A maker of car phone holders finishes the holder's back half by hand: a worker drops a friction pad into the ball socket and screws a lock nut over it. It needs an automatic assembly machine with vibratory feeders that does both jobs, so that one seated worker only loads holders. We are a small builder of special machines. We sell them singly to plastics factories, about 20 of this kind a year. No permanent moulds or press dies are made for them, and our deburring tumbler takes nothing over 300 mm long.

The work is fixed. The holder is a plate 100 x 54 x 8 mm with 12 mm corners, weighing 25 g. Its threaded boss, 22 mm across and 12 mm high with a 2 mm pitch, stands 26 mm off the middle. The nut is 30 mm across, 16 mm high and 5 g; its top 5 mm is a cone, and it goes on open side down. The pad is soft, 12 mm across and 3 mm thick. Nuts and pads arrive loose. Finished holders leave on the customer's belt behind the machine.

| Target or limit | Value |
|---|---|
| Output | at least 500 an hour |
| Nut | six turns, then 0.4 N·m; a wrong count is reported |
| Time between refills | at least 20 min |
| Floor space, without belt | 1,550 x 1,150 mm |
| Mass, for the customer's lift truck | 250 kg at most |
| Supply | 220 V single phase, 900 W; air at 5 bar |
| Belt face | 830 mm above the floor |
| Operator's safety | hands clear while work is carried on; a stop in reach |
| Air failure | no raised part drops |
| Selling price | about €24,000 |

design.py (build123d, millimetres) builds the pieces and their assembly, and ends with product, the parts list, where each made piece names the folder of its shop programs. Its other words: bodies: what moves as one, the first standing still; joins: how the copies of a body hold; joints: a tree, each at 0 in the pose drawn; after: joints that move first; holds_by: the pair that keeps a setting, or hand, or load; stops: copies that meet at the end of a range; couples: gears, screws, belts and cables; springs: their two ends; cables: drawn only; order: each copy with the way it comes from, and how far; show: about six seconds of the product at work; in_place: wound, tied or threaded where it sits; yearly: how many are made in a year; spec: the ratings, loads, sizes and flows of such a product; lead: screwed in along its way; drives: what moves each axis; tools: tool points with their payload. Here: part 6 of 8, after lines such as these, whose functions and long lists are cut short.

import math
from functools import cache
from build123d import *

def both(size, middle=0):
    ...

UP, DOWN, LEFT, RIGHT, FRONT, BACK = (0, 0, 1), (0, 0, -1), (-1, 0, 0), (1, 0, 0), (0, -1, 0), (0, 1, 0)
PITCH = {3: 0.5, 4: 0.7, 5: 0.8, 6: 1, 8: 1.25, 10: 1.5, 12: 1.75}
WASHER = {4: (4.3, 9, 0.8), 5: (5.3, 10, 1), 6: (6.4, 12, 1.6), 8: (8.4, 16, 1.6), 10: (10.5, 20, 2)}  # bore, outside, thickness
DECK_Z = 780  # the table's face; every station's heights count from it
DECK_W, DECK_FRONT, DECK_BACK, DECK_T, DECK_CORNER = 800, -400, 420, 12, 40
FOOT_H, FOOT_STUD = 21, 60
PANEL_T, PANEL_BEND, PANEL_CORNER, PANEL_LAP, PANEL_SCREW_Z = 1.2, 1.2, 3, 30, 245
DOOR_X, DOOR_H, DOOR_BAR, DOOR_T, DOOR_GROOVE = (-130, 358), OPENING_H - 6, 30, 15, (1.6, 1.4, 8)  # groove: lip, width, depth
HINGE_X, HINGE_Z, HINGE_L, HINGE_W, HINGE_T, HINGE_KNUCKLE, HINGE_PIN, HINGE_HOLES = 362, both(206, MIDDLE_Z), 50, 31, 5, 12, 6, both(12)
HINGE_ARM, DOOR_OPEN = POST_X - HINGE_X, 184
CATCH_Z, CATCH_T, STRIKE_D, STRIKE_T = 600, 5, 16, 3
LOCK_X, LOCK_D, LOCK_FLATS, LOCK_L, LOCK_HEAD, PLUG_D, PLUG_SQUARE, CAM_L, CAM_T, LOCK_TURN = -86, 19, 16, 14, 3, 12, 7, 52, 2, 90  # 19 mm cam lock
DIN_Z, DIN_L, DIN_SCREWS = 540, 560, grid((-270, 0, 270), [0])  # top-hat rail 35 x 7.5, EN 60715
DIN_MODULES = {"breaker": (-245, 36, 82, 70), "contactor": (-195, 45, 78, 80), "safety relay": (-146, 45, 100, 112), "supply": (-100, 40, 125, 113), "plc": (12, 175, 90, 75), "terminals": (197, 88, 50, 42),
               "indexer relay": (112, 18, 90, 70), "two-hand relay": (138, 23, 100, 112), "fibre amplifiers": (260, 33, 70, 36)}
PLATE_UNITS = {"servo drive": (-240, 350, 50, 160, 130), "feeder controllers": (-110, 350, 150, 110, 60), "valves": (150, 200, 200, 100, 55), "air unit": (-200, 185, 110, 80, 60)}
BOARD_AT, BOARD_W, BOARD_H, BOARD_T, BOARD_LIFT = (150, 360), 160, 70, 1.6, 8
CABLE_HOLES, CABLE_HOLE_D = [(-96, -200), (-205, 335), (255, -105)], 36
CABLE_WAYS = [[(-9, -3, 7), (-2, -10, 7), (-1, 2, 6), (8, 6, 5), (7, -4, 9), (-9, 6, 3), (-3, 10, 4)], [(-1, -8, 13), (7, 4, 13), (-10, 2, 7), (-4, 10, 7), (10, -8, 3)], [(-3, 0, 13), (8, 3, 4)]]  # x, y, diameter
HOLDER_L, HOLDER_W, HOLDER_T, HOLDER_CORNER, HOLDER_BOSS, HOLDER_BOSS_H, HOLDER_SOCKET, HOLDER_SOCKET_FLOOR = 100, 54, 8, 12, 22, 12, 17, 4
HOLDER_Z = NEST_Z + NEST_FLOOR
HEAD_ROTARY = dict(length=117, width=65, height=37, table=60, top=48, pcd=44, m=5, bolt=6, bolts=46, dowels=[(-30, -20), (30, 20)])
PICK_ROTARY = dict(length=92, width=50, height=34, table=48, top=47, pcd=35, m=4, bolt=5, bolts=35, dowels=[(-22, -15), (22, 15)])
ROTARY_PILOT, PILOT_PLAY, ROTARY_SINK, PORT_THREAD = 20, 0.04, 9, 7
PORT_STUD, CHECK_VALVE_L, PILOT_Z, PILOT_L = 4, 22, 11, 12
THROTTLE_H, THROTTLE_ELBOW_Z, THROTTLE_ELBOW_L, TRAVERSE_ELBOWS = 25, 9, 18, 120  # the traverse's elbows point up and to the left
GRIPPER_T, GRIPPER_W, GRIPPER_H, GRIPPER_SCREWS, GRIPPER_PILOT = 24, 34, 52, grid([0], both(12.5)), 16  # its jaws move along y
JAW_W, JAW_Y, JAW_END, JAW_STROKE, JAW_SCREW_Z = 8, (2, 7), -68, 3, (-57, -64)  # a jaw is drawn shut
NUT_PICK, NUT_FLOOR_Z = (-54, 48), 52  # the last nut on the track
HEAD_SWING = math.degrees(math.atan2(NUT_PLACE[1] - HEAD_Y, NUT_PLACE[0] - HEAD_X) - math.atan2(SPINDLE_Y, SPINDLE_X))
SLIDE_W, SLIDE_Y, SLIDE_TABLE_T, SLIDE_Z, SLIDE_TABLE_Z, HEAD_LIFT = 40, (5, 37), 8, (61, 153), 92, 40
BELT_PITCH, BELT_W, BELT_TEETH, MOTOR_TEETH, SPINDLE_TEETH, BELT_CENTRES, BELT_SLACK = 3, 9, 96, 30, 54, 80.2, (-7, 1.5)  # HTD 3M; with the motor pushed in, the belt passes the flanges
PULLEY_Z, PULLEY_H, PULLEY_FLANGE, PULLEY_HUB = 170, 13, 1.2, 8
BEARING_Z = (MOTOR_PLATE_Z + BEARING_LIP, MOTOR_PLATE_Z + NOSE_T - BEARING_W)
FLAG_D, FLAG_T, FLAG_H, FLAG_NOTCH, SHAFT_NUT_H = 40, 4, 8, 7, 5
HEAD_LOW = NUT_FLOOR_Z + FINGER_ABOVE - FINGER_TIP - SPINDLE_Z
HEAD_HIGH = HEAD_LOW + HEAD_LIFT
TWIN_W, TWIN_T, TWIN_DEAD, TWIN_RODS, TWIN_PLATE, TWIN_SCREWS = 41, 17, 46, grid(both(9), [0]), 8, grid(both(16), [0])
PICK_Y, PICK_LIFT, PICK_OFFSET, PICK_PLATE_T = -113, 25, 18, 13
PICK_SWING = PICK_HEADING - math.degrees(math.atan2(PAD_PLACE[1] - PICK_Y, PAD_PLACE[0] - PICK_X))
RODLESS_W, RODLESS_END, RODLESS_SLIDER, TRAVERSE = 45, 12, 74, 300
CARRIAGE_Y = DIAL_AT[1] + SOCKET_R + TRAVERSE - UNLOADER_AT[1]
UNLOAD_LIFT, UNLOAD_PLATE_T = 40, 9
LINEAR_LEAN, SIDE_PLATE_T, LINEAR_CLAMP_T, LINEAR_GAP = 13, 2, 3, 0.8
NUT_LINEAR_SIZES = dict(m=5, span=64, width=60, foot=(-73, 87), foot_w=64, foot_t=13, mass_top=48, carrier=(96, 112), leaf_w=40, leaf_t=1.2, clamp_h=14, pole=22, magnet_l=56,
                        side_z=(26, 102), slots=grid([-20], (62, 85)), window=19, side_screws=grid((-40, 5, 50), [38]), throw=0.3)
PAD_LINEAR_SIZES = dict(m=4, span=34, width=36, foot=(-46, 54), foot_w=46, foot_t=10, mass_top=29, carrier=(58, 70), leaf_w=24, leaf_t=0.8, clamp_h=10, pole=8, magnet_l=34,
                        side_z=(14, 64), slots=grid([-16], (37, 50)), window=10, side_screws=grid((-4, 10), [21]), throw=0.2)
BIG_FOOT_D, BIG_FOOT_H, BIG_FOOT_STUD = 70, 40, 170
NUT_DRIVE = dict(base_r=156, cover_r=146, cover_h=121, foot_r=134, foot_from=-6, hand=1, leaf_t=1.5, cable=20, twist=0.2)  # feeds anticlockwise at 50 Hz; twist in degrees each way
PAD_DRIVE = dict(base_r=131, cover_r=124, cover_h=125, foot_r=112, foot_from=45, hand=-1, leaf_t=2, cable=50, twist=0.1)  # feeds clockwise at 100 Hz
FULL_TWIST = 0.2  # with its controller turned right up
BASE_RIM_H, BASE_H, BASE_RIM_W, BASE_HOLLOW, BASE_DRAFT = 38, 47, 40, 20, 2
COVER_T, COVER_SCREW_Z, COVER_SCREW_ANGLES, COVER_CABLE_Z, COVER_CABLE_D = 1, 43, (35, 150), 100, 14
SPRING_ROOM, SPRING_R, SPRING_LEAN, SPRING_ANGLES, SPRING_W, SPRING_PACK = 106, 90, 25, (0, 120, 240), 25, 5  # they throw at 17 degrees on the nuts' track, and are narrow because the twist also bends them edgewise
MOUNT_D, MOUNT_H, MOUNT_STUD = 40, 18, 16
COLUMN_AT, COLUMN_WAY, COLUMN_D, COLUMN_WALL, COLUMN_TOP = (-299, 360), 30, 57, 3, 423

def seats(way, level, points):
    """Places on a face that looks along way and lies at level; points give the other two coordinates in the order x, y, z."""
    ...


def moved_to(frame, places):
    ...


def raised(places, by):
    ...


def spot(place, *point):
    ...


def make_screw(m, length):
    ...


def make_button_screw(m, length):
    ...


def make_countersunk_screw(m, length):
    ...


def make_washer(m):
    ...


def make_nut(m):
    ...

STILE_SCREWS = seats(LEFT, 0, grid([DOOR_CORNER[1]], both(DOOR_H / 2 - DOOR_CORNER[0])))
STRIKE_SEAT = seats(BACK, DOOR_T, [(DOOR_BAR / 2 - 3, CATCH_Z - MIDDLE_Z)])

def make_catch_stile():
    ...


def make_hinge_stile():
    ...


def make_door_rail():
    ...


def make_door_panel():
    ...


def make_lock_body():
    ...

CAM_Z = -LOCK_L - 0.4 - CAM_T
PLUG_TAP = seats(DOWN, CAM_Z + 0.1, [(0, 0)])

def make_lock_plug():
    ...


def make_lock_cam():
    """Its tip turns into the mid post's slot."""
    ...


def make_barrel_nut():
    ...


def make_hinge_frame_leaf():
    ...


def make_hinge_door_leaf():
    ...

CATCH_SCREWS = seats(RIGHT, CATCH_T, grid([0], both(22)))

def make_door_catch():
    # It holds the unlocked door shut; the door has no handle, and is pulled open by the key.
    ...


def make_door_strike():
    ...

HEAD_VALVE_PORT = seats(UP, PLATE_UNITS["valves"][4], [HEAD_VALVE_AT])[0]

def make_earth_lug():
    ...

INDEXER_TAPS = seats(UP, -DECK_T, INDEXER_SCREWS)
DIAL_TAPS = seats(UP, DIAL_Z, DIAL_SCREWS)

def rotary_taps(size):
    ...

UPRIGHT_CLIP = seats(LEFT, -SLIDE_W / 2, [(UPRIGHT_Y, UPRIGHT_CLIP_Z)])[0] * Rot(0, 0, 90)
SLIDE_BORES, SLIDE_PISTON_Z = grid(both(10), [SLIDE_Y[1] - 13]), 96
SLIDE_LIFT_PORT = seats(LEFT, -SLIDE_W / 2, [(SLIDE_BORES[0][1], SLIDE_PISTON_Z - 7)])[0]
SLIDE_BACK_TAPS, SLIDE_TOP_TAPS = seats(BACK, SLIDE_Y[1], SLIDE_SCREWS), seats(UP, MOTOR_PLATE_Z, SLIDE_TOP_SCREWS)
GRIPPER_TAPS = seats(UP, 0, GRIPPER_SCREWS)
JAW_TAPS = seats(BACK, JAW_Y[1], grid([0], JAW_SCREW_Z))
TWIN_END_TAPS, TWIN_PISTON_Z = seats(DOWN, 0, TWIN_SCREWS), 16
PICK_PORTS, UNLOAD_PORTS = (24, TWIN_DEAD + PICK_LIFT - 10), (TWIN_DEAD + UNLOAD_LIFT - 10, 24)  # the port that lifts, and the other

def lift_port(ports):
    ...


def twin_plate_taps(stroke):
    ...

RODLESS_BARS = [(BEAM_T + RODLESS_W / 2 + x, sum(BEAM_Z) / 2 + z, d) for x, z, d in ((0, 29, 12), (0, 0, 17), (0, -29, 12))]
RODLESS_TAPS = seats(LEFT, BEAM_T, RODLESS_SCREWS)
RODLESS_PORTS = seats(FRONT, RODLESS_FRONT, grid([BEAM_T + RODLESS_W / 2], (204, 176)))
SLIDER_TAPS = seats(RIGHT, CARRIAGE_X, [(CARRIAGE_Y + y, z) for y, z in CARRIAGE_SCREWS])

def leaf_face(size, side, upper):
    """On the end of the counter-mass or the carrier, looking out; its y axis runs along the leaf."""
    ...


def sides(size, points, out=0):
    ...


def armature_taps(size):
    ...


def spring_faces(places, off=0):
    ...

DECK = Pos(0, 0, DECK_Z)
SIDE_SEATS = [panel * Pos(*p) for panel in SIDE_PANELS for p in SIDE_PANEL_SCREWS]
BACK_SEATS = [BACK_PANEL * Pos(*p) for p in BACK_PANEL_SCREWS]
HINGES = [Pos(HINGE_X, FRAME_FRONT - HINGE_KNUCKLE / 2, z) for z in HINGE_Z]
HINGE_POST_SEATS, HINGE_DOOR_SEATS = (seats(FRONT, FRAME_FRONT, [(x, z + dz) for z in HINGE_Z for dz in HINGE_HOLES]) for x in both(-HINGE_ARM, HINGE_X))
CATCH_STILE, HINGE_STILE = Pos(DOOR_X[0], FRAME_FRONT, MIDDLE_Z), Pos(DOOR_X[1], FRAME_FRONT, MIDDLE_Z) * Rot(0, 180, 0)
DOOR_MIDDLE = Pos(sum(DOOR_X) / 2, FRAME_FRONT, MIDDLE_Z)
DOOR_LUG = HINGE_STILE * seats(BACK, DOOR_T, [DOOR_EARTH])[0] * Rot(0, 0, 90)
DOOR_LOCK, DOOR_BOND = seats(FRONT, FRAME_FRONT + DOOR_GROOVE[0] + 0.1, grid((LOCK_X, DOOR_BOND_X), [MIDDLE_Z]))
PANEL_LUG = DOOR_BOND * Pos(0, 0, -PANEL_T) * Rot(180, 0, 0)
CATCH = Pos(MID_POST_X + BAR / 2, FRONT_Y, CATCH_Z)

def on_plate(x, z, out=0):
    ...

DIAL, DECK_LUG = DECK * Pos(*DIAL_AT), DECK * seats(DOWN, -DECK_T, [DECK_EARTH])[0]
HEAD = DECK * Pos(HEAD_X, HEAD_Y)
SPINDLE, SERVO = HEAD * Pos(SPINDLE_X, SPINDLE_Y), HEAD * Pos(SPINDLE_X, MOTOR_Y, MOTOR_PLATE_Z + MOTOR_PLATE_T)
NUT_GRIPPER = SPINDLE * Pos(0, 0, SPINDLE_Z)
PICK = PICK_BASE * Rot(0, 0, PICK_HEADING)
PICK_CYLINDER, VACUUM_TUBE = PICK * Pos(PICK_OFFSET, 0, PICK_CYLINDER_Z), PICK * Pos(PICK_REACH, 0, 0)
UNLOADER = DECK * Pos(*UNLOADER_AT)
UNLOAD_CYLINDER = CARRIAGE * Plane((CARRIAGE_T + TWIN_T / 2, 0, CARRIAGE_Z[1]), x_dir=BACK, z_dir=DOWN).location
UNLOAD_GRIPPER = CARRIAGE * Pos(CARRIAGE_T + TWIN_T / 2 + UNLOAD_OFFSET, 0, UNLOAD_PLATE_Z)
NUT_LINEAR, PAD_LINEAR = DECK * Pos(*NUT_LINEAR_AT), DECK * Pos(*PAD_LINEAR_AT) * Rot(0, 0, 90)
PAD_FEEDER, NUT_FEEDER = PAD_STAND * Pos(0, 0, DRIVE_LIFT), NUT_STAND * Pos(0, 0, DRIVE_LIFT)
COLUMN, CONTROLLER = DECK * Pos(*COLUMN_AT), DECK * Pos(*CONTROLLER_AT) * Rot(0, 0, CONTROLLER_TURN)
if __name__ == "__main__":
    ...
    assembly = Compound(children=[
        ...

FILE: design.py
        *[p * make_button_screw(5, 12) for p in raised(SIDE_SEATS + BACK_SEATS, PANEL_T)],  # Button screw M5x12
        CATCH * make_door_catch(),  # Door catch-1
        *[p * make_button_screw(5, 16) for p in moved_to(CATCH, CATCH_SCREWS)],  # Button screw M5x16
        HINGE_STILE * make_hinge_stile(),  # Hinge stile-1
        *[DOOR_MIDDLE * Rot(0, 90 * side, 0) * Pos(-DOOR_H / 2, 0, 0) * make_door_rail() for side in (-1, 1)],  # Door rail
        DOOR_MIDDLE * Pos(0, DOOR_GROOVE[0] + 0.1, 0) * Rot(-90, 0, 0) * make_door_panel(),  # Door panel-1
        DOOR_BOND * make_button_screw(4, 8),  # Button screw M4x8-9
        PANEL_LUG * make_washer(4),  # Toothed washer-9
        PANEL_LUG * Pos(0, 0, WASHER[4][2]) * make_earth_lug(),  # Earth lug-5
        PANEL_LUG * Pos(0, 0, WASHER[4][2] + 1) * make_nut(4),  # Nut M4-1
        DOOR_LOCK * make_lock_body(),  # Lock body-1
        DOOR_LOCK * make_lock_plug(),  # Lock plug-1
        DOOR_LOCK * Pos(0, 0, -PANEL_T) * make_barrel_nut(),  # Barrel nut-1
        DOOR_LOCK * Pos(0, 0, CAM_Z) * make_lock_cam(),  # Lock cam-1
        DOOR_LOCK * PLUG_TAP[0] * Pos(0, 0, 0.1) * make_washer(4),  # Washer M4-5
        DOOR_LOCK * PLUG_TAP[0] * Pos(0, 0, 0.1 + WASHER[4][2]) * make_button_screw(4, 8),  # Button screw M4x8-10
        CATCH_STILE * make_catch_stile(),  # Catch stile-1
        *[p * make_screw(5, 30) for stile in (CATCH_STILE, HINGE_STILE) for p in raised(moved_to(stile, STILE_SCREWS), -10)],  # Screw M5x30
        DOOR_LUG * make_earth_lug(),  # Earth lug-6
        DOOR_LUG * Pos(0, 0, 1) * make_washer(4),  # Toothed washer-10
        DOOR_LUG * Pos(0, 0, 1 + WASHER[4][2]) * make_button_screw(4, 8),  # Button screw M4x8-11
        CATCH_STILE * STRIKE_SEAT[0] * make_door_strike(),  # Door strike-1
        CATCH_STILE * STRIKE_SEAT[0] * Pos(0, 0, STRIKE_T) * make_countersunk_screw(4, 10),  # Countersunk screw M4x10-1
        HINGES[0] * make_hinge_frame_leaf(),  # Hinge frame leaf-1
        HINGES[0] * make_hinge_door_leaf(),  # Hinge door leaf-1
        HINGES[1] * make_hinge_frame_leaf(),  # Hinge frame leaf-2
        HINGES[1] * make_hinge_door_leaf(),  # Hinge door leaf-2
        *[p * make_countersunk_screw(5, 16) for p in raised(HINGE_DOOR_SEATS, HINGE_T)],  # Countersunk screw M5x16
        *[p * make_countersunk_screw(5, 16) for p in raised(HINGE_POST_SEATS, HINGE_T)],  # Countersunk screw M5x16
    ])


ALUMINIUM, PROFILE, STEEL, SHEET, STAINLESS = "aluminium 6061-T6", "aluminium 6063-T6", "mild steel S235", "steel DC01", "stainless steel 304"
BLUE, PALE_BLUE, GREEN, WHITE, GREY = "#0f4f9c paint", "#356c96 paint", "#175c47 paint", "#d0d0ce paint", "#a9abb0 paint"


def made(folder, material=ALUMINIUM, finish="aluminium", **more):
    return {"folder": folder, "material": material, "finish": finish, **more}


def bought(name, material, finish, grams, *threads, **more):
    return {"bought": name, "material": material, "finish": finish, "grams": grams, **({"threads": sum(threads, [])} if threads else {}), **more}


def threads(places, m, depth, male=False, pitch=None):
    return [{"male": male, "d": m, "pitch": pitch or PITCH[m], "from": spot(place, 0, 0, 0), "to": spot(place, 0, 0, -depth)} for place in places]


def copies(piece, first, last):
    return [f"{piece}-{k}" for k in range(first, last + 1)]


def put(names, way, travel):
    return {"put": names, "from": way, "travel": travel}


def way_out(place):
    return tuple(Plane(place).z_dir)


def put_each(names, places, travel):
    """Each copy along its own place's axis."""
    return [put([name], way_out(place), travel) for name, place in zip(names, places)]


HEAD_ROTARY_UNIT = "rotary table air cylinder, size 20, rack and pinion, 1.8 N m at 5 bar, with shock absorbers, adjustable stops and reed switches"
SLIDE_UNIT = "slide table air cylinder 12 x 40, twin bore, 113 N at 5 bar, with stroke adjusters and three reed switches"
GRIPPER_UNIT = "parallel gripper air cylinder 16, two jaws on a rack and pinion, opened by a spring, 30 N at 5 bar"
SERVO_UNIT = "AC servo motor, 60 mm flange, 220 V 200 W, 0.64 N m, 1.9 N m peak, with encoder"
PICK_ROTARY_UNIT = "rotary table air cylinder, size 10, rack and pinion, 0.9 N m at 5 bar, with shock absorbers, adjustable stops and reed switches"
PICK_CYLINDER_UNIT = "twin-rod air cylinder 10 x 25, 78 N at 5 bar, with reed switches"
UNLOAD_CYLINDER_UNIT = "twin-rod air cylinder 10 x 40, 78 N out and 50 N in at 5 bar, with reed switches"
RODLESS_UNIT = "guided rodless air cylinder 15 x 300, magnetically coupled, 88 N at 5 bar, with reed switches"
NUT_VIBRATOR = "electromagnetic vibrator actuator 60, coil and armature, earth terminal, 220 V 25 VA, 60 N"
PAD_VIBRATOR = "electromagnetic vibrator actuator 36, coil and armature, earth terminal, 220 V 10 VA, 25 N"


def throw(frame):
    return tuple(Plane(frame * Rot(0, -LINEAR_LEAN, 0)).x_dir)


def linear_springs(piece, frame, size, body):
    return [{"copy": f"{piece}-{k}", "from": ["frame", spot(frame * leaf_face(size, side, 0), 0, 0, 0)], "to": [body, spot(frame * leaf_face(size, side, 1), 0, 0, 0)]} for k, side in ((1, -1), (2, 1))]


BOWL_VIBRATOR = "electromagnetic vibrator actuator 96 x 44, coil and armature, earth terminal, 220 V 150 VA, 400 N"


def bowl_springs(piece, lower, upper, body):
    ends = 2 * list(zip(spring_faces(lower), spring_faces(upper)))
    return [{"copy": f"{piece}-{k}", "from": ["frame", spot(low, 0, 0, 0)], "to": [body, spot(high, 0, 0, 0)]} for k, (low, high) in enumerate(ends, 1)]


LOCK_UNIT = "keyed cam lock 19 mm, quarter turn, with wafer tumblers that hold its plug"
CONTROLLER_UNIT = "digital variable-frequency vibratory feeder controller, 40 to 140 Hz, 220 V 5 A, with switch, fuse and 24 V run input"


def cable(d, finish, *way):
    """way: points, with heights above the table; a body's name says what carries the points after it."""
    body, points = "frame", []
    for item in way:
        if isinstance(item, str):
            body = item
        else:
            points.append((body, Vector(item[0], item[1], item[2] + DECK_Z)))
    last = len(points) - 1
    heading = lambda k: sum(((points[j + 1][1] - points[j][1]).normalized() for j in (k - 1, k) if 0 <= j < last), Vector()).normalized()
    return {"d": d, "finish": finish, "through": [[on, tuple(point), tuple(heading(k))] for k, (on, point) in enumerate(points)]}


def at(place, *point):
    return spot(DECK.inverse() * place, *point)


def down(hole, way):
    """Through one of the holes in a grommet's seal."""
    x, y, _ = CABLE_WAYS[hole][way]
    return [(CABLE_HOLES[hole][0] + x, CABLE_HOLES[hole][1] + y, z) for z in (3, -DECK_T, -50)]


def into(place, *outs):
    """The last points of a lead that runs straight to a place."""
    return [at(place, 0, 0, out) for out in outs]


def check_valve(place):
    return into(place, CHECK_VALVE_L + 14, CHECK_VALVE_L)


def pilot(place):
    return [at(place, PILOT_L + out, 0, PILOT_Z) for out in (14, 0)]


def elbow(place):
    return [at(place, THROTTLE_ELBOW_L + out, 0, THROTTLE_ELBOW_Z) for out in (14, 0)]


def terminal(name, pole, poles, side):
    """The last two points of a wire to a rail module's screw terminal; side 1 is its upper row."""
    x, w, h, depth = DIN_MODULES[name]
    return [at(on_plate(x, DIN_Z), w * ((pole + 0.5) / poles - 0.5), side * (h / 2 + out), 0.4 * depth) for out in (30, 0)]


def socket(name, x, side=1):
    """The last two points of a lead to the upper or lower face of a unit on the mounting plate."""
    u, z, _, h, depth = PLATE_UNITS[name]
    return [at(on_plate(u, z), x, side * (h / 2 + out), 0.75 * depth) for out in (35, 0)]


def board_socket(x, side):
    return [at(on_plate(*BOARD_AT), x, side * (BOARD_H / 2 + out), BOARD_LIFT + 6) for out in (25, -3)]


def up_column(x, y):
    return [at(COLUMN, x, y, z) for z in (-45, -10, COLUMN_TOP - 25, COLUMN_TOP + 12)]


def up_clip(y):
    return [at(HEAD * UPRIGHT_CLIP, x, y, 13) for x in (20, 0, -20)]


def into_drive(feeder, drive):
    return [at(feeder * Rot(0, 0, drive["cable"]), r, 0, COVER_CABLE_Z) for r in (drive["cover_r"] + 25, drive["cover_r"], 70, 25)]


BLACK, WRAP, TUBING = "black rubber", "white plastic", "#d8d8c0 plastic"
NUT_SEATED = HEAD_LOW + HOLDER_Z + HOLDER_T - NUT_FLOOR_Z  # the head's lift with the nut screwed home


def gripping(gripper, stroke):
    return {f"{gripper} jaw {k}": stroke for k in (1, 2)}


def feeding(way):
    return {"nut bowl": way * NUT_DRIVE["twist"], "pad bowl": way * PAD_DRIVE["twist"], "nut track": way * NUT_LINEAR_SIZES["throw"], "pad track": way * PAD_LINEAR_SIZES["throw"]}


product = {
    "name": "Two-bowl automatic nut assembly machine",
    "yearly": 20,

    "pieces": {
        "Corner post": made("corner_post", PROFILE), "Side rail": made("side_rail", PROFILE), "Front rail": made("front_rail", PROFILE),
        "Back rail": made("back_rail", PROFILE), "Mid post": made("mid_post", PROFILE),
        "Cabinet floor": made("cabinet_floor", SHEET, WHITE), "Louvre panel": made("louvre_panel", SHEET, WHITE),
        **{f"Slot nut M{m}": bought(f"T-slot nut for profile, slot 8, M{m}, steel", "mild steel", "zinc steel", 14, threads([Pos(0, 0, 1.2)], m, 7.6)) for m in (5, 8)},
        "Frame connector": bought("standard fastening plate for profile, slot 8, with anti-twist lugs, for an M8 button screw", "steel", "zinc steel", 15),
        "Cabinet foot": bought("levelling foot M8 x 60, base 40, 200 kg", "zinc steel", "zinc steel", 39, threads([Pos(0, 0, FOOT_STUD)], 8, FOOT_STUD, True)),
        "Mounting plate": made("mounting_plate", "galvanised steel DX51D", "zinc steel"),
        "Valve board": made("valve_board", "FR4", "green"),
        "DIN rail": bought("DIN rail 35 x 7.5, 560 long", "galvanised steel", "zinc steel", 190),
        "Breaker": bought("circuit breaker C10 with residual-current trip 30 mA type A, two poles, 230 V, with DIN rail clip", "PA6", "white plastic", 220),
        "Contactor": bought("contactor 9 A, four poles, 24 V coil, with DIN rail clip", "PA6", "grey plastic", 380),
        "Safety relay": bought("safety relay 24 V, two channels, monitored manual reset, 3 NO and 1 NC, with DIN rail clip", "PA6", "yellow plastic", 300),
        "Two-hand relay": bought("two-hand control relay 24 V, ISO 13851 type IIIC, 2 NO 230 V 6 A and 1 NC, with DIN rail clip", "PA6", "yellow plastic", 200),
        "Power supply": bought("power supply 230 V to 24 V 5 A 120 W, fused, with DIN rail clip", "aluminium", "aluminium", 600),
        "PLC": bought("PLC 24 V, 36 inputs, 24 PNP transistor outputs, with DIN rail clip", "ABS", "dark grey plastic", 800),
        "Terminal row": bought("terminal blocks 16 x 2.5 mm2, with DIN rail clip", "PA6", "grey plastic", 200),
        "Indexer relay": bought("solid-state relay 230 V 5 A, 24 V input, with DIN rail clip", "PA6", "black plastic", 110),
        "Fibre amplifiers": bought("three fibre-optic amplifiers 24 V, PNP, with DIN rail clip", "PC", "black plastic", 75),
        "Servo drive": bought("servo drive 220 V 200 W, 1.6 A, 4.8 A peak", "PC-ABS and aluminium", "black plastic", 900),
        "Feeder controllers": bought("variable-frequency vibratory feeder controller, 40 to 140 Hz, three channels, 220 V 1.5 A each, with 24 V run inputs", "aluminium", "#d9b23a paint", 850),
        "Valve manifold": bought("manifold of nine solenoid valves 5/2, 24 V 2.5 W, with pilot check valves on two of them, and a vacuum ejector with its check valve, 24 V blow-off valve and vacuum switch", "aluminium", "aluminium", 1800, threads([HEAD_VALVE_PORT], 5, PORT_THREAD)),
        "Air unit": bought("air filter and regulator with a 24 V soft-start dump valve, G1/4, 10 bar", "aluminium", "aluminium", 600),
        "Board spacer": bought("spacer sleeve 3.2 x 6 x 8", "PA6", "white plastic", 0.2),
        "Toothed washer": bought("toothed lock washer DIN 6798 A 4.3", "spring steel", "zinc steel", 0.3),
        "Earth lug": bought("ring terminal M4, 2.5 mm2", "copper", "tin", 1),
        "Table top": made("table_top"), "Dial": made("dial"), "Nest": made("nest", "acetal (POM)", "white plastic"), "Nest sleeve": made("nest_sleeve", "stainless steel 303", "stainless steel"),
        "Indexer case": bought("cam indexer actuator, size 60, four stops, with 90 W brake gear motor 220 V and dwell switch, 20 N m", "cast iron", "grey paint", 13000, threads(INDEXER_TAPS, 8, 16)),
        "Indexer flange": bought("cam indexer actuator, size 60, four stops, with 90 W brake gear motor 220 V and dwell switch, 20 N m", "steel", "ground steel", 1200, threads(DIAL_TAPS, 6, 12)),
        "Grommet": bought("snap bushing for a 36 mm hole", "PA6", "black plastic", 4),
        **{f"{name} cable seal": bought(f"split sealing insert for a 32 mm bore and {len(ways)} cables, IP54", "rubber EPDM", "black rubber", 6) for name, ways in zip(("Front", "Rear", "Side"), CABLE_WAYS)},
        "Sensor post": made("sensor_post"), "Holder sensor": bought("photoelectric sensor with background suppression, 2 mm spot, set to 80 mm, 24 V, PNP", "PBT", "black plastic", 15),
        "Holder": bought("workpiece: phone holder back with ball socket", "ABS", "dark grey plastic", 25, prop=True),
        "Lock nut": bought("workpiece: threaded collar of the holder's ball socket", "ABS", "black plastic", 5, prop=True),
        "Friction pad": bought("workpiece: friction pad", "TPE", "black rubber", 0.4, prop=True),
        "Turn plate": made("turn_plate"), "Head upright": made("head_upright"), "Motor plate": made("motor_plate"),
        "Spindle": made("spindle", "stainless steel 303", "stainless steel"), "Home flag": made("home_flag", "steel C45", "zinc steel"),
        "Pulley spacer": made("pulley_spacer", "stainless steel 303", "stainless steel"), "Inner spacer": made("inner_spacer", "stainless steel 303", "stainless steel"),
        "Outer spacer": made("outer_spacer", "stainless steel 303", "stainless steel"), "Bearing cap": made("bearing_cap", "steel C45", "blackened steel"),
        "Finger": made("finger", "acetal (POM)", "white plastic"), "Grip pad": bought("rubber plug 6 x 3, 70 Shore A", "rubber NBR", "black rubber", 0.1),
        "Head rotary case": bought(HEAD_ROTARY_UNIT, "aluminium", "aluminium", 780),
        "Head rotary table": bought(HEAD_ROTARY_UNIT, "aluminium and steel", "aluminium", 160, threads(seats(UP, HEAD_ROTARY["top"], rotary_taps(HEAD_ROTARY)), 5, 9)),
        "Slide case": bought(SLIDE_UNIT, "aluminium", "aluminium", 290, threads(SLIDE_BACK_TAPS, 5, 12), threads([SLIDE_LIFT_PORT], 5, PORT_STUD)),
        "Slide table": bought(SLIDE_UNIT, "aluminium and steel", "aluminium", 160, threads(SLIDE_TOP_TAPS, 5, 10)),
        "Gripper case": bought(GRIPPER_UNIT, "aluminium", "aluminium", 105, threads(GRIPPER_TAPS, 4, 9)),
        "Gripper jaw": bought(GRIPPER_UNIT, "stainless steel", "ground steel", 8, threads(JAW_TAPS, 3, JAW_Y[1] - JAW_Y[0])),
        "Servo case": bought(SERVO_UNIT, "aluminium, steel and copper", "black paint", 930), "Servo shaft": bought(SERVO_UNIT, "steel", "ground steel", 70),
        "Motor pulley": bought("timing pulley HTD 3M, 30 teeth, 9 mm belt, bore 14 with keyway", "aluminium", "aluminium", 20, threads(seats(BACK, 12.5, [(0, PULLEY_H + PULLEY_HUB / 2)]), 4, 5.5)),
        "Spindle pulley": bought("timing pulley HTD 3M, 54 teeth, 9 mm belt, bore 15 with keyway", "aluminium", "aluminium", 66),
        "Timing belt": bought(f"timing belt HTD 3M, 9 wide, endless, {BELT_TEETH * BELT_PITCH} long", "rubber", "black rubber", 6, flexible=True),
        "Bearing inner ring": {"bought": "BEARING 6902"}, "Bearing outer ring": {"bought": "BEARING 6902"}, "Port seal": {"bought": "ORING 5x1.5"},
        "Spindle key": bought("parallel key 5 x 5 x 10, DIN 6885 A", "steel C45", "ground steel", 2),
        "Shaft nut": bought("slotted lock nut KM2, M15 x 1", "steel", "blackened steel", 10, threads([Pos(0, 0, SHAFT_NUT_H)], 15, SHAFT_NUT_H, pitch=1)),
        "Home switch": bought("inductive proximity sensor 8 x 8 x 26, flush, range 2 mm, 24 V", "PBT", "grey plastic", 6),
        "Rotary fitting": bought("rotary push-in air fitting M5, 4 mm tube, 1500 rpm", "brass", "nickel", 12, threads([Pos()], 5, 4, True)),
        "Air fitting": bought("push-in pneumatic fitting M5, 4 mm tube, straight, 10 bar", "brass", "nickel", 8, threads([Pos()], 5, 4, True)),
        "Air throttle": bought("one-way pneumatic flow control fitting M5, meter-out, swivel elbow for 4 mm tube, 10 bar", "brass and PBT", "nickel", 8, threads([Pos()], 5, PORT_STUD, True)),
        "Check valve": bought("pilot-operated pneumatic check valve M5 with throttle, 4 mm tube, 10 bar", "brass", "nickel", 14, threads([Pos()], 5, PORT_STUD, True)),
        "Servo tie": bought("cable tie 3.6 x 300", "PA66", "white plastic", 1, flexible=True),
        "Pick plate": made("pick_plate"), "Pick arm": made("pick_arm"), "Vacuum tube": made("vacuum_tube", "stainless steel 304", "stainless steel"),
        "Unloader foot": made("unloader_foot"), "Unloader post": made("unloader_post"), "Unloader beam": made("unloader_beam"),
        "Carriage plate": made("carriage_plate"), "Gripper plate": made("gripper_plate"),
        "Pick rotary case": bought(PICK_ROTARY_UNIT, "aluminium", "aluminium", 430),
        "Pick rotary table": bought(PICK_ROTARY_UNIT, "aluminium and steel", "aluminium", 90, threads(seats(UP, PICK_ROTARY["top"], rotary_taps(PICK_ROTARY)), 4, 9)),
        "Pick cylinder case": bought(PICK_CYLINDER_UNIT, "aluminium", "aluminium", 110, threads(TWIN_END_TAPS, 4, 9), threads([lift_port(PICK_PORTS)], 5, PORT_STUD)),
        "Pick cylinder rods": bought(PICK_CYLINDER_UNIT, "stainless steel", "chrome", 45, threads(twin_plate_taps(PICK_LIFT), 4, TWIN_PLATE)),
        "Unload cylinder case": bought(UNLOAD_CYLINDER_UNIT, "aluminium", "aluminium", 130, threads([lift_port(UNLOAD_PORTS)], 5, PORT_STUD)),
        "Unload cylinder rods": bought(UNLOAD_CYLINDER_UNIT, "stainless steel", "chrome", 52, threads(twin_plate_taps(UNLOAD_LIFT), 4, TWIN_PLATE)),
        "Rodless frame": bought(RODLESS_UNIT, "aluminium and steel", "aluminium", 1110, threads(RODLESS_TAPS, 5, 12), threads(RODLESS_PORTS, 5, 6)),
        "Rodless slider": bought(RODLESS_UNIT, "aluminium", "aluminium", 600, threads(SLIDER_TAPS, 5, 10)),
        "Suction cup": bought("vacuum suction cup 10 mm, flat, on an M5 male spigot", "brass and nitrile", "nickel", 4, threads([Pos(0, 0, 4)], 5, 4, True)),
        "Nut linear foot": made("nut_linear_foot", STEEL, "zinc steel"), "Nut linear mass": made("nut_linear_mass", STEEL, "#5f7078 paint"), "Nut linear carrier": made("nut_linear_carrier"),
        "Nut linear leaf": made("nut_linear_leaf", "spring steel", "blackened steel"), "Nut linear clamp": made("nut_linear_clamp", STEEL, "zinc steel"), "Nut linear side": made("nut_linear_side", STEEL, "zinc steel"),
        "Nut linear magnet": bought(NUT_VIBRATOR, "electrical steel and copper", "#6b4a3a paint", 700, threads(sides(NUT_LINEAR_SIZES, NUT_LINEAR_SIZES["slots"]), 5, 10)),
        "Nut linear armature": bought(NUT_VIBRATOR, "electrical steel", "blackened steel", 180, threads(armature_taps(NUT_LINEAR_SIZES), 5, 12)),
        "Pad linear foot": made("pad_linear_foot", STEEL, "blackened steel"), "Pad linear mass": made("pad_linear_mass", STEEL, "#5f7078 paint"), "Pad linear carrier": made("pad_linear_carrier"),
        "Pad linear leaf": made("pad_linear_leaf", "spring steel", "blackened steel"), "Pad linear clamp": made("pad_linear_clamp", STEEL, "zinc steel"), "Pad linear side": made("pad_linear_side", STEEL, "zinc steel"),
        "Pad linear magnet": bought(PAD_VIBRATOR, "electrical steel and copper", "#6b4a3a paint", 170, threads(sides(PAD_LINEAR_SIZES, PAD_LINEAR_SIZES["slots"]), 4, 10)),
        "Pad linear armature": bought(PAD_VIBRATOR, "electrical steel", "blackened steel", 50, threads(armature_taps(PAD_LINEAR_SIZES), 4, 12)),
        "Linear stay": made("linear_stay", STEEL, "zinc steel"), "Top plate": made("top_plate"), "Track hanger": made("track_hanger"), "Nut track": made("nut_track"),
        "Track stop": made("track_stop", "acetal (POM)", "white plastic"), "Fibre bracket": made("fibre_bracket", STEEL, "zinc steel"),
        "Fibre head": bought("fibre-optic sensor head M4, through-beam", "brass", "nickel", 3, threads([Pos()], 4, SIDE_PLATE_T, True)),
        "Reflex fibre": bought("fibre-optic sensor head M4, diffuse, range 30 mm", "brass", "nickel", 3, threads([Pos()], 4, 8, True)),
        "Pad track": made("pad_track"), "Pad top bar": made("pad_top_bar"), "Pad rear bracket": made("pad_rear_bracket"), "Pad front bracket": made("pad_front_bracket"),
        "Tripod": made("tripod", "cast iron", "#77787a paint"),
        "Pedestal flange": made("pedestal_flange", STEEL, BLUE), "Pedestal tube": made("pedestal_tube", STEEL, BLUE), "Pedestal disc": made("pedestal_disc", STEEL, BLUE),
        "Pedestal foot": bought("levelling foot M12 x 170, base 70, 500 kg", "zinc steel", "chrome", 330, threads([Pos(0, 0, BIG_FOOT_STUD)], 12, BIG_FOOT_STUD, True)),
        "Nut drive base": made("nut_drive_base", "cast iron", GREY), "Pad drive base": made("pad_drive_base", "cast iron", GREY),
        "Nut drive cover": made("nut_drive_cover", SHEET, BLUE), "Pad drive cover": made("pad_drive_cover", SHEET, BLUE),
        "Spring seat": made("spring_seat", STEEL, "blackened steel"), "Bowl carrier": made("bowl_carrier", ALUMINIUM, "black anodised"),
        "Nut bowl leaf": made("nut_bowl_leaf", "spring steel", "blackened steel"), "Pad bowl leaf": made("pad_bowl_leaf", "spring steel", "blackened steel"),
        "Thick shim": made("thick_shim", STEEL, "zinc steel"), "Thin shim": made("thin_shim", SHEET, "zinc steel"), "Leaf clamp": made("leaf_clamp", STEEL, "zinc steel"),
        "Foot cup": made("foot_cup", STEEL, "#a89858 zinc"), "Foot plate": made("foot_plate", STEEL, "#a89858 zinc"),
        "Rubber mount": bought("rubber buffer mount 40 x 18, 40 Shore A, M8 stud and M6 tapped hole", "rubber NR", "black rubber", 60, threads([Pos(0, 0, MOUNT_STUD)], 8, MOUNT_STUD, True), threads(seats(DOWN, -MOUNT_H, [(0, 0)]), 6, 9)),
        "Cover grommet": bought("snap-in strain relief bushing for a 7 mm cord, 14 mm hole", "PA6", "black plastic", 1),
        "Magnet shim": bought("slotted machinery shim 35 x 30, slot 9, 1 thick", "stainless steel", "stainless steel", 6),
        "Bowl magnet": bought(BOWL_VIBRATOR, "electrical steel and copper", "dark grey paint", 2600), "Bowl armature": bought(BOWL_VIBRATOR, "electrical steel", "blackened steel", 700),
        "Nut bowl wall": made("nut_bowl_wall", STAINLESS, WHITE, inside=GREEN), "Pad bowl wall": made("pad_bowl_wall", STAINLESS, PALE_BLUE, inside=GREEN),
        "Pan wall": made("pan_wall", STAINLESS, PALE_BLUE, inside=GREEN), "Pad rim": made("pad_rim", STAINLESS, PALE_BLUE, inside="stainless steel"),
        "Nut skirt": made("nut_skirt", STAINLESS, WHITE), "Pan front": made("pan_front", STAINLESS, "black paint"),
        **{name: made(name.lower().replace(" ", "_"), STAINLESS, finish) for finish, names in (
            (GREEN, ("Nut bowl floor", "Pad bowl floor", "Bowl cone", "Nut bowl cone", "Nut spiral", "Pad spiral", "Nut wiper", "Nut rim", "Nut selector", "Rim tab", "Pan floor", "Pan back")),
            (PALE_BLUE, ("Chute cheek", "Chute stay", "Chute gusset")),
            ("stainless steel", ("Bowl boss", "Nut ledge", "Nut guide", "Lane fence", "Nut rail", "Inner nut guard", "Outer nut guard", "Top nut guard", "Plain hoop", "Short hoop", "Long hoop", "Middle hoop", "Gusset hoop",
                                 "Pad ledge", "Pad guide", "Pad rail", "Ramp guard", "Outer pad guard", "Inner pad guard", "Pad cover", "Cover clip"))) for name in names},
        "Column tube": made("column_tube", STEEL, "black paint"), "Column foot": made("column_foot", STEEL, "black paint"), "Column head": made("column_head", STEEL, "black paint"),
        "Box front": made("box_front", SHEET, GREY), "Box back": made("box_back", SHEET, GREY), "Box lid": made("box_lid", SHEET, GREY),
        "Touch panel": bought("touch panel 6 inch, 24 V 5 W, with its panel clip", "PC-ABS", "black plastic", 400),
        "Stop button": bought("emergency stop button 22 mm, 40 mm head, twist release, 2 NC, with its panel clip", "PA6", "#c0281e plastic", 55),
        "Start button": bought("industrial push button 22 mm, momentary, flush, 1 NO, with its panel clip", "PA6", "green plastic", 35),
        "Reset button": bought("industrial push button 22 mm, momentary, flush, 1 NO, blue, with its panel clip", "PA6", "blue plastic", 35),
        "Hand button": bought("industrial push button 22 mm, momentary, with guard collar, 1 NO and 1 NC, with its panel clip", "PA6", "black plastic", 50),
        "Main switch": bought("main switch 20 A 230 V, two poles, padlockable handle, shrouded terminals, for a 22 mm hole, with its panel clip", "PA6", "#c0281e plastic", 130),
        "Controller case": bought(CONTROLLER_UNIT, "aluminium", "#d9b23a paint", 330), "Controller keypad": bought(CONTROLLER_UNIT, "PET", "white plastic", 4),
        "Controller rocker": bought(CONTROLLER_UNIT, "PC", "#a01c20 plastic", 5), "Controller glands": bought(CONTROLLER_UNIT, "PA6", "black plastic", 18),
        "Controller plug": bought(CONTROLLER_UNIT, "PA6", "#b4bcc0 plastic", 6),
        "Cable clip": bought("saddle cable tie mount 22 x 15, for M4", "PA6", "white plastic", 2),
        "Button shroud": made("button_shroud", STEEL, WHITE), "Side panel": made("side_panel", SHEET, WHITE), "Switch panel": made("switch_panel", SHEET, WHITE), "Back panel": made("back_panel", SHEET, WHITE), "Door panel": made("door_panel", SHEET, WHITE),
        "Hinge stile": made("hinge_stile", PROFILE), "Catch stile": made("catch_stile", PROFILE), "Door rail": made("door_rail", PROFILE),
        "Hinge frame leaf": bought("profile door hinge 62 x 50, die-cast", "zinc", "zinc steel", 50),
        "Hinge door leaf": bought("profile door hinge 62 x 50, die-cast", "zinc", "zinc steel", 40),
        "Door catch": bought("magnetic catch for profile doors, 30 N", "PA6 and ferrite magnet", "black plastic", 25),
        "Door strike": bought("strike disc 16 for a magnetic catch", "mild steel", "zinc steel", 4),
        "Lock body": bought(LOCK_UNIT, "zinc", "chrome", 16, threads([Pos(0, 0, -PANEL_T)], LOCK_D, LOCK_L - PANEL_T, True, 1)), "Lock plug": bought(LOCK_UNIT, "zinc", "chrome", 12, threads(PLUG_TAP, 4, 8)),
        "Barrel nut": bought("thin nut M19 x 1 for a cam lock", "steel", "zinc steel", 3, threads([Pos()], LOCK_D, 3, pitch=1)), "Lock cam": bought("straight cam 52 for a cam lock, 7 mm square", "steel", "zinc steel", 14),
        "Cable gland": bought("cable gland M20 x 1.5, for 6 to 12 mm", "PA6", "black plastic", 10, threads([Pos()], 20, 9, True, 1.5)),
        "Gland nut": bought("gland lock nut M20 x 1.5", "PA6", "black plastic", 2, threads([Pos()], 20, 5, pitch=1.5)),
        **{f"Screw {size}": {"bought": f"ISO4762 {size}"} for size in "M3x8 M3x14 M3x18 M3x25 M4x8 M4x10 M4x12 M4x16 M4x20 M4x22 M5x10 M5x12 M5x16 M5x20 M5x22 M5x30 M5x35 M5x40 M6x16 M6x20 M6x40 M8x14 M8x16 M8x20 M8x30 M10x25 M10x50".split()},
        **{f"Button screw {size}": {"bought": f"ISO7380 {size}"} for size in "M4x6 M4x8 M4x10 M5x10 M5x12 M5x16 M8x20".split()},
        **{f"Nut {size}": {"bought": f"ISO4032 {size}"} for size in "M4 M5 M8 M12".split()},
        **{f"Clinch nut {size}": {"bought": f"CLINCH {size}"} for size in "M3 M4 M5".split()},
        **{f"Dowel {size}": {"bought": f"ISO2338 {size}"} for size in "4x10 5x20 6x16".split()},
        "Diamond pin 4x10": bought("diamond locating pin, shank 4 m6 x 5, head 3.96 x 5, hardened", "bearing steel 100Cr6", "steel", 1),
        "Diamond pin 6x16": bought("diamond locating pin, shank 6 m6 x 8, head 5.93 x 8, hardened", "bearing steel 100Cr6", "steel", 3),
        **{f"Washer {size}": {"bought": f"ISO7089 {size}"} for size in "M4 M5 M6 M8 M10".split()},
        **{f"Countersunk screw {size}": {"bought": f"ISO10642 {size}"} for size in "M3x10 M4x10 M5x16 M6x12".split()},
        **{f"Set screw {size}": {"bought": f"ISO4026 {size}"} for size in "M4x5".split()},
    },
    "bodies": {
        "frame": [],
        "dial": [
            "Dial-1", *copies("Dowel 5x20", 1, 9), *copies("Holder", 1, 4), "Indexer flange-1", "Lock nut-1", *copies("Nest", 1, 4), *copies("Nest sleeve", 1, 16),
            *copies("Screw M6x16", 1, 4), *copies("Screw M6x40", 1, 16), *copies("Washer M6", 1, 16),
        ],
        "nut track": [
            "Button screw M5x16-1", *copies("Fibre bracket", 1, 2), *copies("Fibre head", 1, 2), *copies("Lock nut", 2, 7), "Nut linear armature-1",
            "Nut linear carrier-1", *copies("Nut linear clamp", 3, 4), "Nut track-1", *copies("Screw M4x10", 1, 2), *copies("Screw M4x16", 1, 3),
            *copies("Screw M5x12", 9, 12), *copies("Screw M5x20", 1, 8), "Top plate-1", "Track hanger-1", "Track stop-1", *copies("Washer M5", 5, 10),
            "Reflex fibre-1",
        ],
        "pad track": [
            *copies("Friction pad", 1, 4), "Pad front bracket-1", "Pad linear armature-1", "Pad linear carrier-1", *copies("Pad linear clamp", 3, 4), "Pad rear bracket-1",
            "Pad top bar-1", "Pad track-1", *copies("Screw M4x10", 11, 14), *copies("Screw M4x16", 4, 10), *copies("Screw M4x20", 5, 6), "Screw M5x16-3",
        ],
        "head swing": [
            "Head rotary table-1", "Head upright-1", *copies("Screw M5x12", 13, 16), *copies("Screw M5x16", 4, 9), "Slide case-1", "Turn plate-1",
            *copies("Dowel 4x10", 5, 8), "Diamond pin 4x10-3", "Cable clip-1", "Screw M4x12-1", "Check valve-1",
        ],
        "head lift": [
            "Bearing cap-1", *copies("Bearing outer ring", 1, 2), *copies("Countersunk screw M3x10", 1, 3), "Home switch-1", "Motor plate-1", *copies("Nut M5", 1, 4),
            "Outer spacer-1", *copies("Screw M3x14", 5, 6), *copies("Screw M5x16", 10, 13), *copies("Screw M5x22", 5, 8), "Servo case-1", "Slide table-1", "Timing belt-1",
            "Dowel 4x10-9", "Diamond pin 4x10-4", *copies("Servo tie", 1, 3),
        ],
        "spindle": [
            *copies("Bearing inner ring", 1, 2), "Gripper case-1", "Home flag-1", "Inner spacer-1", "Port seal-1", "Pulley spacer-1", "Rotary fitting-1",
            *copies("Screw M4x12", 2, 3), "Shaft nut-1", "Spindle-1", "Spindle key-1", "Spindle pulley-1",
        ],
        "nut jaw 1": [
            "Finger-1", "Grip pad-1", "Gripper jaw-1", "Screw M3x8-1", "Screw M3x8-3",
        ],
        "nut jaw 2": [
            "Finger-2", "Grip pad-2", "Gripper jaw-2", "Screw M3x8-2", "Screw M3x8-4",
        ],
        "servo rotor": [
            "Motor pulley-1", "Servo shaft-1", "Set screw M4x5-1",
        ],
        "pick swing": [
            "Pick cylinder case-1", "Pick plate-1", "Pick rotary table-1", *copies("Screw M4x12", 4, 9),
            "Dowel 4x10-10", "Check valve-2",
        ],
        "pick lift": [
            "Air fitting-1", "Pick arm-1", "Pick cylinder rods-1", "Screw M4x16-11", *copies("Screw M4x20", 7, 8), "Suction cup-1", "Vacuum tube-1",
        ],
        "traverse": [
            "Carriage plate-1", "Rodless slider-1", *copies("Screw M3x25", 1, 4), *copies("Screw M5x12", 17, 20), "Unload cylinder case-1",
            "Check valve-3",
        ],
        "unload lift": [
            "Air fitting-2", "Gripper case-2", "Gripper plate-1", "Port seal-2", *copies("Screw M4x12", 10, 13), "Unload cylinder rods-1",
        ],
        "unload jaw 1": [
            "Finger-3", "Grip pad-3", "Gripper jaw-3", "Screw M3x8-5", "Screw M3x8-7",
        ],
        "unload jaw 2": [
            "Finger-4", "Grip pad-4", "Gripper jaw-4", "Screw M3x8-6", "Screw M3x8-8",
        ],
        "nut bowl": [
            "Bowl armature-1", "Bowl boss-1", "Bowl carrier-1", "Nut bowl cone-1", *copies("Dowel 6x16", 2, 3), "Gusset hoop-1", "Inner nut guard-1",
            *copies("Leaf clamp", 4, 6), *copies("Lock nut", 8, 36), *copies("Long hoop", 1, 2), "Nut bowl floor-1", "Nut bowl wall-1", "Nut ledge-1", "Nut rail-1",
            "Nut rim-1", "Nut selector-1", "Nut skirt-1", "Nut spiral-1", "Nut wiper-1", "Outer nut guard-1", *copies("Plain hoop", 1, 2), *copies("Screw M10x25", 4, 6),
            "Screw M10x50-1", *copies("Screw M8x20", 3, 4), *copies("Screw M8x30", 10, 15), *copies("Short hoop", 1, 2), *copies("Spring seat", 4, 6),
            *copies("Thick shim", 4, 6), "Washer M10-1",
            "Nut wiper-2", "Top nut guard-1", "Middle hoop-1", "Nut guide-1", "Lane fence-1", "Rim tab-1",
        ],
        "pad bowl": [
            "Bowl armature-2", "Bowl boss-2", "Bowl carrier-2", "Bowl cone-1", *copies("Chute cheek", 1, 2), "Chute stay-1", *copies("Cover clip", 1, 4),
            *copies("Dowel 6x16", 4, 5), *copies("Fibre head", 3, 4), *copies("Friction pad", 5, 12), "Inner pad guard-1", *copies("Leaf clamp", 10, 12),
            "Outer pad guard-1", "Pad bowl floor-1", "Pad bowl wall-1", "Pad cover-1", "Pad ledge-1", "Pad rail-1", "Pad rim-1", "Pad spiral-1", "Pan back-1",
            "Pan floor-1", "Pan front-1", "Pan wall-1", "Ramp guard-1", *copies("Screw M10x25", 10, 12), "Screw M10x50-2", *copies("Screw M8x20", 7, 8),
            *copies("Screw M8x30", 22, 27), *copies("Spring seat", 10, 12), *copies("Thin shim", 4, 6), "Washer M10-2",
            "Chute gusset-1", "Pad guide-1",
        ],
        "door": [
            "Button screw M4x8-11", "Catch stile-1", "Countersunk screw M4x10-1", *copies("Countersunk screw M5x16", 1, 4), "Door panel-1", *copies("Door rail", 1, 2),
            "Door strike-1", "Earth lug-6", *copies("Hinge door leaf", 1, 2), "Hinge stile-1", *copies("Screw M5x30", 1, 4), "Toothed washer-10",
            "Button screw M4x8-9", "Toothed washer-9", "Earth lug-5", "Nut M4-1", "Lock body-1", "Barrel nut-1",
        ],
        "door lock": ["Lock plug-1", "Lock cam-1", "Washer M4-5", "Button screw M4x8-10"],
    },
    "joins": [
        ["Breaker-1", "DIN rail-1", "clamp"], ["Contactor-1", "DIN rail-1", "clamp"], ["Safety relay-1", "DIN rail-1", "clamp"], ["Power supply-1", "DIN rail-1", "clamp"],
        ["PLC-1", "DIN rail-1", "clamp"], ["Terminal row-1", "DIN rail-1", "clamp"], ["Indexer relay-1", "DIN rail-1", "clamp"],
        ["Fibre amplifiers-1", "DIN rail-1", "clamp"], ["Two-hand relay-1", "DIN rail-1", "clamp"],
        # Clinch nuts are pressed into the sheet
        *[[copy, "Mounting plate-1", "press"] for copy in [*copies("Clinch nut M4", 1, 12), *copies("Clinch nut M3", 1, 4)]], ["Dowel 5x20-1", "Dial-1", "press"],
        *[[copy, "Dial-1", "press"] for copy in [*copies("Dowel 5x20", 2, 9)]], *[[copy, "Table top-1", "snap"] for copy in [*copies("Grommet", 1, 3)]],
        *[[a, b, "rests"] for a, b in zip([*copies("Holder", 1, 4)], [*copies("Nest", 1, 4)])],
        *[[f"{name} cable seal-1", f"Grommet-{k}", "press"] for k, name in enumerate(("Front", "Rear", "Side"), 1)], *[[copy, "Servo case-1", "tie"] for copy in [*copies("Servo tie", 1, 3)]],
        # The stations' dowels; a diamond pin is pressed in with its reliefs toward the round dowel of its pair
        *[[copy, "Table top-1", "press"] for copy in ["Dowel 6x16-1", "Diamond pin 6x16-1", *copies("Dowel 4x10", 1, 4), *copies("Diamond pin 4x10", 1, 2)]], *[[copy, "Turn plate-1", "press"] for copy in [*copies("Dowel 4x10", 5, 7)]],
        *[[copy, "Head upright-1", "press"] for copy in ["Dowel 4x10-8", "Diamond pin 4x10-3"]], *[[copy, "Motor plate-1", "press"] for copy in ["Dowel 4x10-9", "Diamond pin 4x10-4"]],
        ["Dowel 4x10-10", "Pick plate-1", "press"], *[[copy, "Unloader foot-1", "press"] for copy in [*copies("Dowel 4x10", 11, 12)]],
        ["Lock nut-1", "Holder-2", "rests"], ["Vacuum tube-1", "Pick arm-1", "clamp"],
        *[[a, b, "press"] for a, b in zip([*copies("Grip pad", 1, 4)], [*copies("Finger", 1, 4)])],
        *[[copy, "Nut track-1", "rests"] for copy in [*copies("Lock nut", 2, 7)]], *[[copy, "Pad track-1", "rests"] for copy in [*copies("Friction pad", 1, 4)]],
        # MIG fillets round the pedestal's tube
        ["Pedestal flange-1", "Pedestal tube-1", "weld"], ["Pedestal disc-1", "Pedestal tube-1", "weld"],
        # Every screw and nut on a feeder or on the spindle is set with thread locker, which is not listed as a join
        # Each fixing plate is TIG-welded round its cup, then plated
        *[[a, b, "weld"] for a, b in zip([*copies("Foot plate", 1, 8)], [*copies("Foot cup", 1, 8)])], ["Dowel 6x16-2", "Bowl carrier-1", "press"],
        ["Dowel 6x16-3", "Bowl carrier-1", "press"], ["Dowel 6x16-4", "Bowl carrier-2", "press"], ["Dowel 6x16-5", "Bowl carrier-2", "press"],
        ["Cover grommet-1", "Nut drive cover-1", "snap"], ["Cover grommet-2", "Pad drive cover-1", "snap"],
        # The bowls are TIG-welded
        ["Nut bowl floor-1", "Nut bowl wall-1", "weld"], ["Bowl boss-1", "Nut bowl floor-1", "weld"], ["Nut bowl cone-1", "Nut bowl floor-1", "weld"],
        ["Nut spiral-1", "Nut bowl wall-1", "weld"], ["Nut wiper-1", "Nut bowl wall-1", "weld"], ["Nut ledge-1", "Nut bowl wall-1", "weld"],
        ["Nut skirt-1", "Nut ledge-1", "weld"], ["Nut rim-1", "Nut ledge-1", "weld"], ["Nut selector-1", "Nut rim-1", "weld"], ["Nut wiper-2", "Nut bowl wall-1", "weld"],
        ["Nut spiral-1", "Nut bowl floor-1", "weld"], ["Nut guide-1", "Nut ledge-1", "weld"], ["Lane fence-1", "Nut ledge-1", "weld"], ["Outer nut guard-1", "Nut rim-1", "weld"],
        *[["Rim tab-1", copy, "weld"] for copy in ["Nut rim-1", "Nut ledge-1", "Outer nut guard-1"]], ["Top nut guard-1", "Short hoop-2", "weld"], ["Top nut guard-1", "Plain hoop-1", "weld"],
        *[[copy, "Nut rail-1", "weld"] for copy in [*copies("Plain hoop", 1, 2), *copies("Short hoop", 1, 2), *copies("Long hoop", 1, 2), "Middle hoop-1", "Gusset hoop-1"]],
        *[[copy, "Inner nut guard-1", "weld"] for copy in [*copies("Plain hoop", 1, 2), *copies("Short hoop", 1, 2), *copies("Long hoop", 1, 2), "Middle hoop-1", "Gusset hoop-1"]],
        *[[copy, "Outer nut guard-1", "weld"] for copy in [*copies("Plain hoop", 1, 2), *copies("Short hoop", 1, 2), *copies("Long hoop", 1, 2), "Middle hoop-1", "Gusset hoop-1"]],
        *[[copy, "Nut bowl wall-1", "weld"] for copy in [*copies("Short hoop", 1, 2), *copies("Long hoop", 1, 2), "Middle hoop-1", "Gusset hoop-1"]],
        ["Pad bowl floor-1", "Pad bowl wall-1", "weld"], ["Bowl boss-2", "Pad bowl floor-1", "weld"], ["Bowl cone-1", "Pad bowl floor-1", "weld"],
        ["Pad spiral-1", "Pad bowl wall-1", "weld"], ["Pad ledge-1", "Pad bowl wall-1", "weld"], ["Pad rim-1", "Pad ledge-1", "weld"],
        ["Pan floor-1", "Pad bowl wall-1", "weld"], ["Pan wall-1", "Pan floor-1", "weld"], ["Pan front-1", "Pan floor-1", "weld"], ["Pan back-1", "Pan floor-1", "weld"],
        ["Chute stay-1", "Pad bowl wall-1", "weld"], ["Chute stay-1", "Pad rail-1", "weld"], ["Pad rail-1", "Pad bowl wall-1", "weld"],
        ["Ramp guard-1", "Pad rail-1", "weld"], ["Outer pad guard-1", "Pad rail-1", "weld"], ["Inner pad guard-1", "Pad rail-1", "weld"],
        ["Chute cheek-1", "Pad rail-1", "weld"], ["Chute cheek-2", "Pad rail-1", "weld"], *[[copy, "Pad cover-1", "weld"] for copy in [*copies("Cover clip", 1, 4)]],
        ["Cover clip-1", "Outer pad guard-1", "weld"], ["Cover clip-2", "Outer pad guard-1", "weld"], ["Cover clip-3", "Chute cheek-1", "weld"],
        ["Cover clip-4", "Chute cheek-1", "weld"], ["Pad spiral-1", "Pad bowl floor-1", "weld"], ["Pad guide-1", "Pad ledge-1", "weld"],
        ["Chute cheek-1", "Inner pad guard-1", "weld"], ["Chute cheek-2", "Outer pad guard-1", "weld"], ["Chute gusset-1", "Chute cheek-1", "weld"], ["Chute gusset-1", "Pad bowl wall-1", "weld"],
        # MIG fillets on the column, TIG along the box's corners
        ["Column foot-1", "Column tube-1", "weld"], ["Column head-1", "Column tube-1", "weld"], ["Box back-1", "Box front-1", "weld"],
        *[[copy, "Box front-1", "press"] for copy in [*copies("Clinch nut M5", 1, 4)]], *[[copy, "Box back-1", "press"] for copy in [*copies("Clinch nut M4", 13, 16)]],
        # Panel parts are held by their own collars and clips, which are not drawn
        ["Touch panel-1", "Box front-1", "clamp"], ["Stop button-1", "Box front-1", "clamp"], ["Start button-1", "Box front-1", "clamp"], ["Reset button-1", "Box front-1", "clamp"],
        *[[copy, "Switch panel-1", "clamp"] for copy in [*copies("Hand button", 1, 2), "Stop button-2", "Main switch-1"]],
        # The shrouds are TIG-welded to the panel before it is painted
        *[[copy, "Switch panel-1", "weld"] for copy in [*copies("Button shroud", 1, 2)]],
        *[[copy, "Nut rail-1", "rests"] for copy in [*copies("Lock nut", 8, 24)]], *[[copy, "Nut spiral-1", "rests"] for copy in [*copies("Lock nut", 25, 32)]],
        *[[copy, "Nut ledge-1", "rests"] for copy in [*copies("Lock nut", 33, 36)]], *[[copy, "Pad spiral-1", "rests"] for copy in [*copies("Friction pad", 5, 12)]],
    ],
    "joints": [
        {"name": "dial", "type": "hinge", "on": "frame", "moves": "dial", "at": spot(DIAL, 0, 0, 0), "axis": DOWN},
        {"name": "head swing", "type": "hinge", "on": "frame", "moves": "head swing", "at": spot(HEAD, 0, 0, HEAD_ROTARY["height"]), "axis": UP, "range": [0, HEAD_SWING], "after": {"head lift": HEAD_HIGH}},
        {"name": "head lift", "type": "slide", "on": "head swing", "moves": "head lift", "at": spot(HEAD, *SLIDE_BORES[0], SLIDE_Z[1]), "axis": UP, "range": [HEAD_LOW, HEAD_HIGH]},
        {"name": "spindle", "type": "hinge", "on": "head lift", "moves": "spindle", "at": spot(SPINDLE, 0, 0, BEARING_Z[1]), "axis": DOWN},
        {"name": "servo rotor", "type": "hinge", "on": "head lift", "moves": "servo rotor", "at": spot(SERVO, 0, 0, 0), "axis": DOWN},
        {"name": "nut jaw 1", "type": "slide", "on": "spindle", "moves": "nut jaw 1", "at": spot(NUT_GRIPPER, 0, JAW_Y[1], 5 - GRIPPER_H), "axis": FRONT, "range": [0, JAW_STROKE]},
        {"name": "nut jaw 2", "type": "slide", "on": "spindle", "moves": "nut jaw 2", "at": spot(NUT_GRIPPER, 0, -JAW_Y[1], 5 - GRIPPER_H), "axis": BACK, "range": [0, JAW_STROKE]},
        {"name": "pick swing", "type": "hinge", "on": "frame", "moves": "pick swing", "at": spot(PICK, 0, 0, PICK_ROTARY["height"]), "axis": DOWN, "range": [0, PICK_SWING]},
        {"name": "pick lift", "type": "slide", "on": "pick swing", "moves": "pick lift", "at": spot(PICK_CYLINDER, *TWIN_RODS[0], TWIN_DEAD), "axis": DOWN, "range": [0, PICK_LIFT]},
        {"name": "traverse", "type": "slide", "on": "frame", "moves": "traverse", "at": spot(UNLOADER, RODLESS_BARS[1][0], CARRIAGE_Y, RODLESS_BARS[1][1]), "axis": FRONT, "range": [0, TRAVERSE]},
        {"name": "unload lift", "type": "slide", "on": "traverse", "moves": "unload lift", "at": spot(UNLOAD_CYLINDER, *TWIN_RODS[0], TWIN_DEAD), "axis": DOWN, "range": [0, UNLOAD_LIFT]},
        {"name": "unload jaw 1", "type": "slide", "on": "unload lift", "moves": "unload jaw 1", "at": spot(UNLOAD_GRIPPER, 0, JAW_Y[1], 5 - GRIPPER_H), "axis": FRONT, "range": [0, JAW_STROKE]},
        {"name": "unload jaw 2", "type": "slide", "on": "unload lift", "moves": "unload jaw 2", "at": spot(UNLOAD_GRIPPER, 0, -JAW_Y[1], 5 - GRIPPER_H), "axis": BACK, "range": [0, JAW_STROKE]},

        # A track has no guide: it swings on two leaves
        {"name": "nut track", "type": "slide", "on": "frame", "moves": "nut track", "at": spot(NUT_LINEAR, 0, 0, NUT_LINEAR_SIZES["carrier"][0]), "axis": throw(NUT_LINEAR), "range": both(NUT_LINEAR_SIZES["throw"])},
        {"name": "pad track", "type": "slide", "on": "frame", "moves": "pad track", "at": spot(PAD_LINEAR, 0, 0, PAD_LINEAR_SIZES["carrier"][0]), "axis": throw(PAD_LINEAR), "range": both(PAD_LINEAR_SIZES["throw"])},
        # A bowl has no bearing: it twists and rises on its six leaves
        {"name": "nut bowl", "type": "hinge", "on": "frame", "moves": "nut bowl", "at": spot(NUT_FEEDER, 0, 0, BASE_H + SPRING_ROOM / 2), "axis": UP, "range": both(FULL_TWIST)},
        {"name": "pad bowl", "type": "hinge", "on": "frame", "moves": "pad bowl", "at": spot(PAD_FEEDER, 0, 0, BASE_H + SPRING_ROOM / 2), "axis": DOWN, "range": both(FULL_TWIST)},
        {"name": "door", "type": "hinge", "on": "frame", "moves": "door", "at": spot(HINGES[1], 0, 0, 0), "axis": UP, "range": [0, DOOR_OPEN], "holds_by": "hand", "after": {"door lock": LOCK_TURN}},
        {"name": "door lock", "type": "hinge", "on": "door", "moves": "door lock", "at": spot(DOOR_LOCK, 0, 0, -LOCK_L / 2), "axis": FRONT, "range": [0, LOCK_TURN], "holds_by": ["Lock plug-1", "Lock body-1"]},
    ],
    "stops": [
        {"joint": "door", "at": 0, "between": ["Door strike-1", "Door catch-1"]},
        *[{"joint": "door lock", "at": angle, "between": ["Lock plug-1", "Lock body-1"]} for angle in (0, LOCK_TURN)],
    ],
    "couples": [
        {"follows": "servo rotor", "drive": "spindle", "between": ["Motor pulley-1", "Spindle pulley-1"], "belt": "Timing belt-1"},
    ],
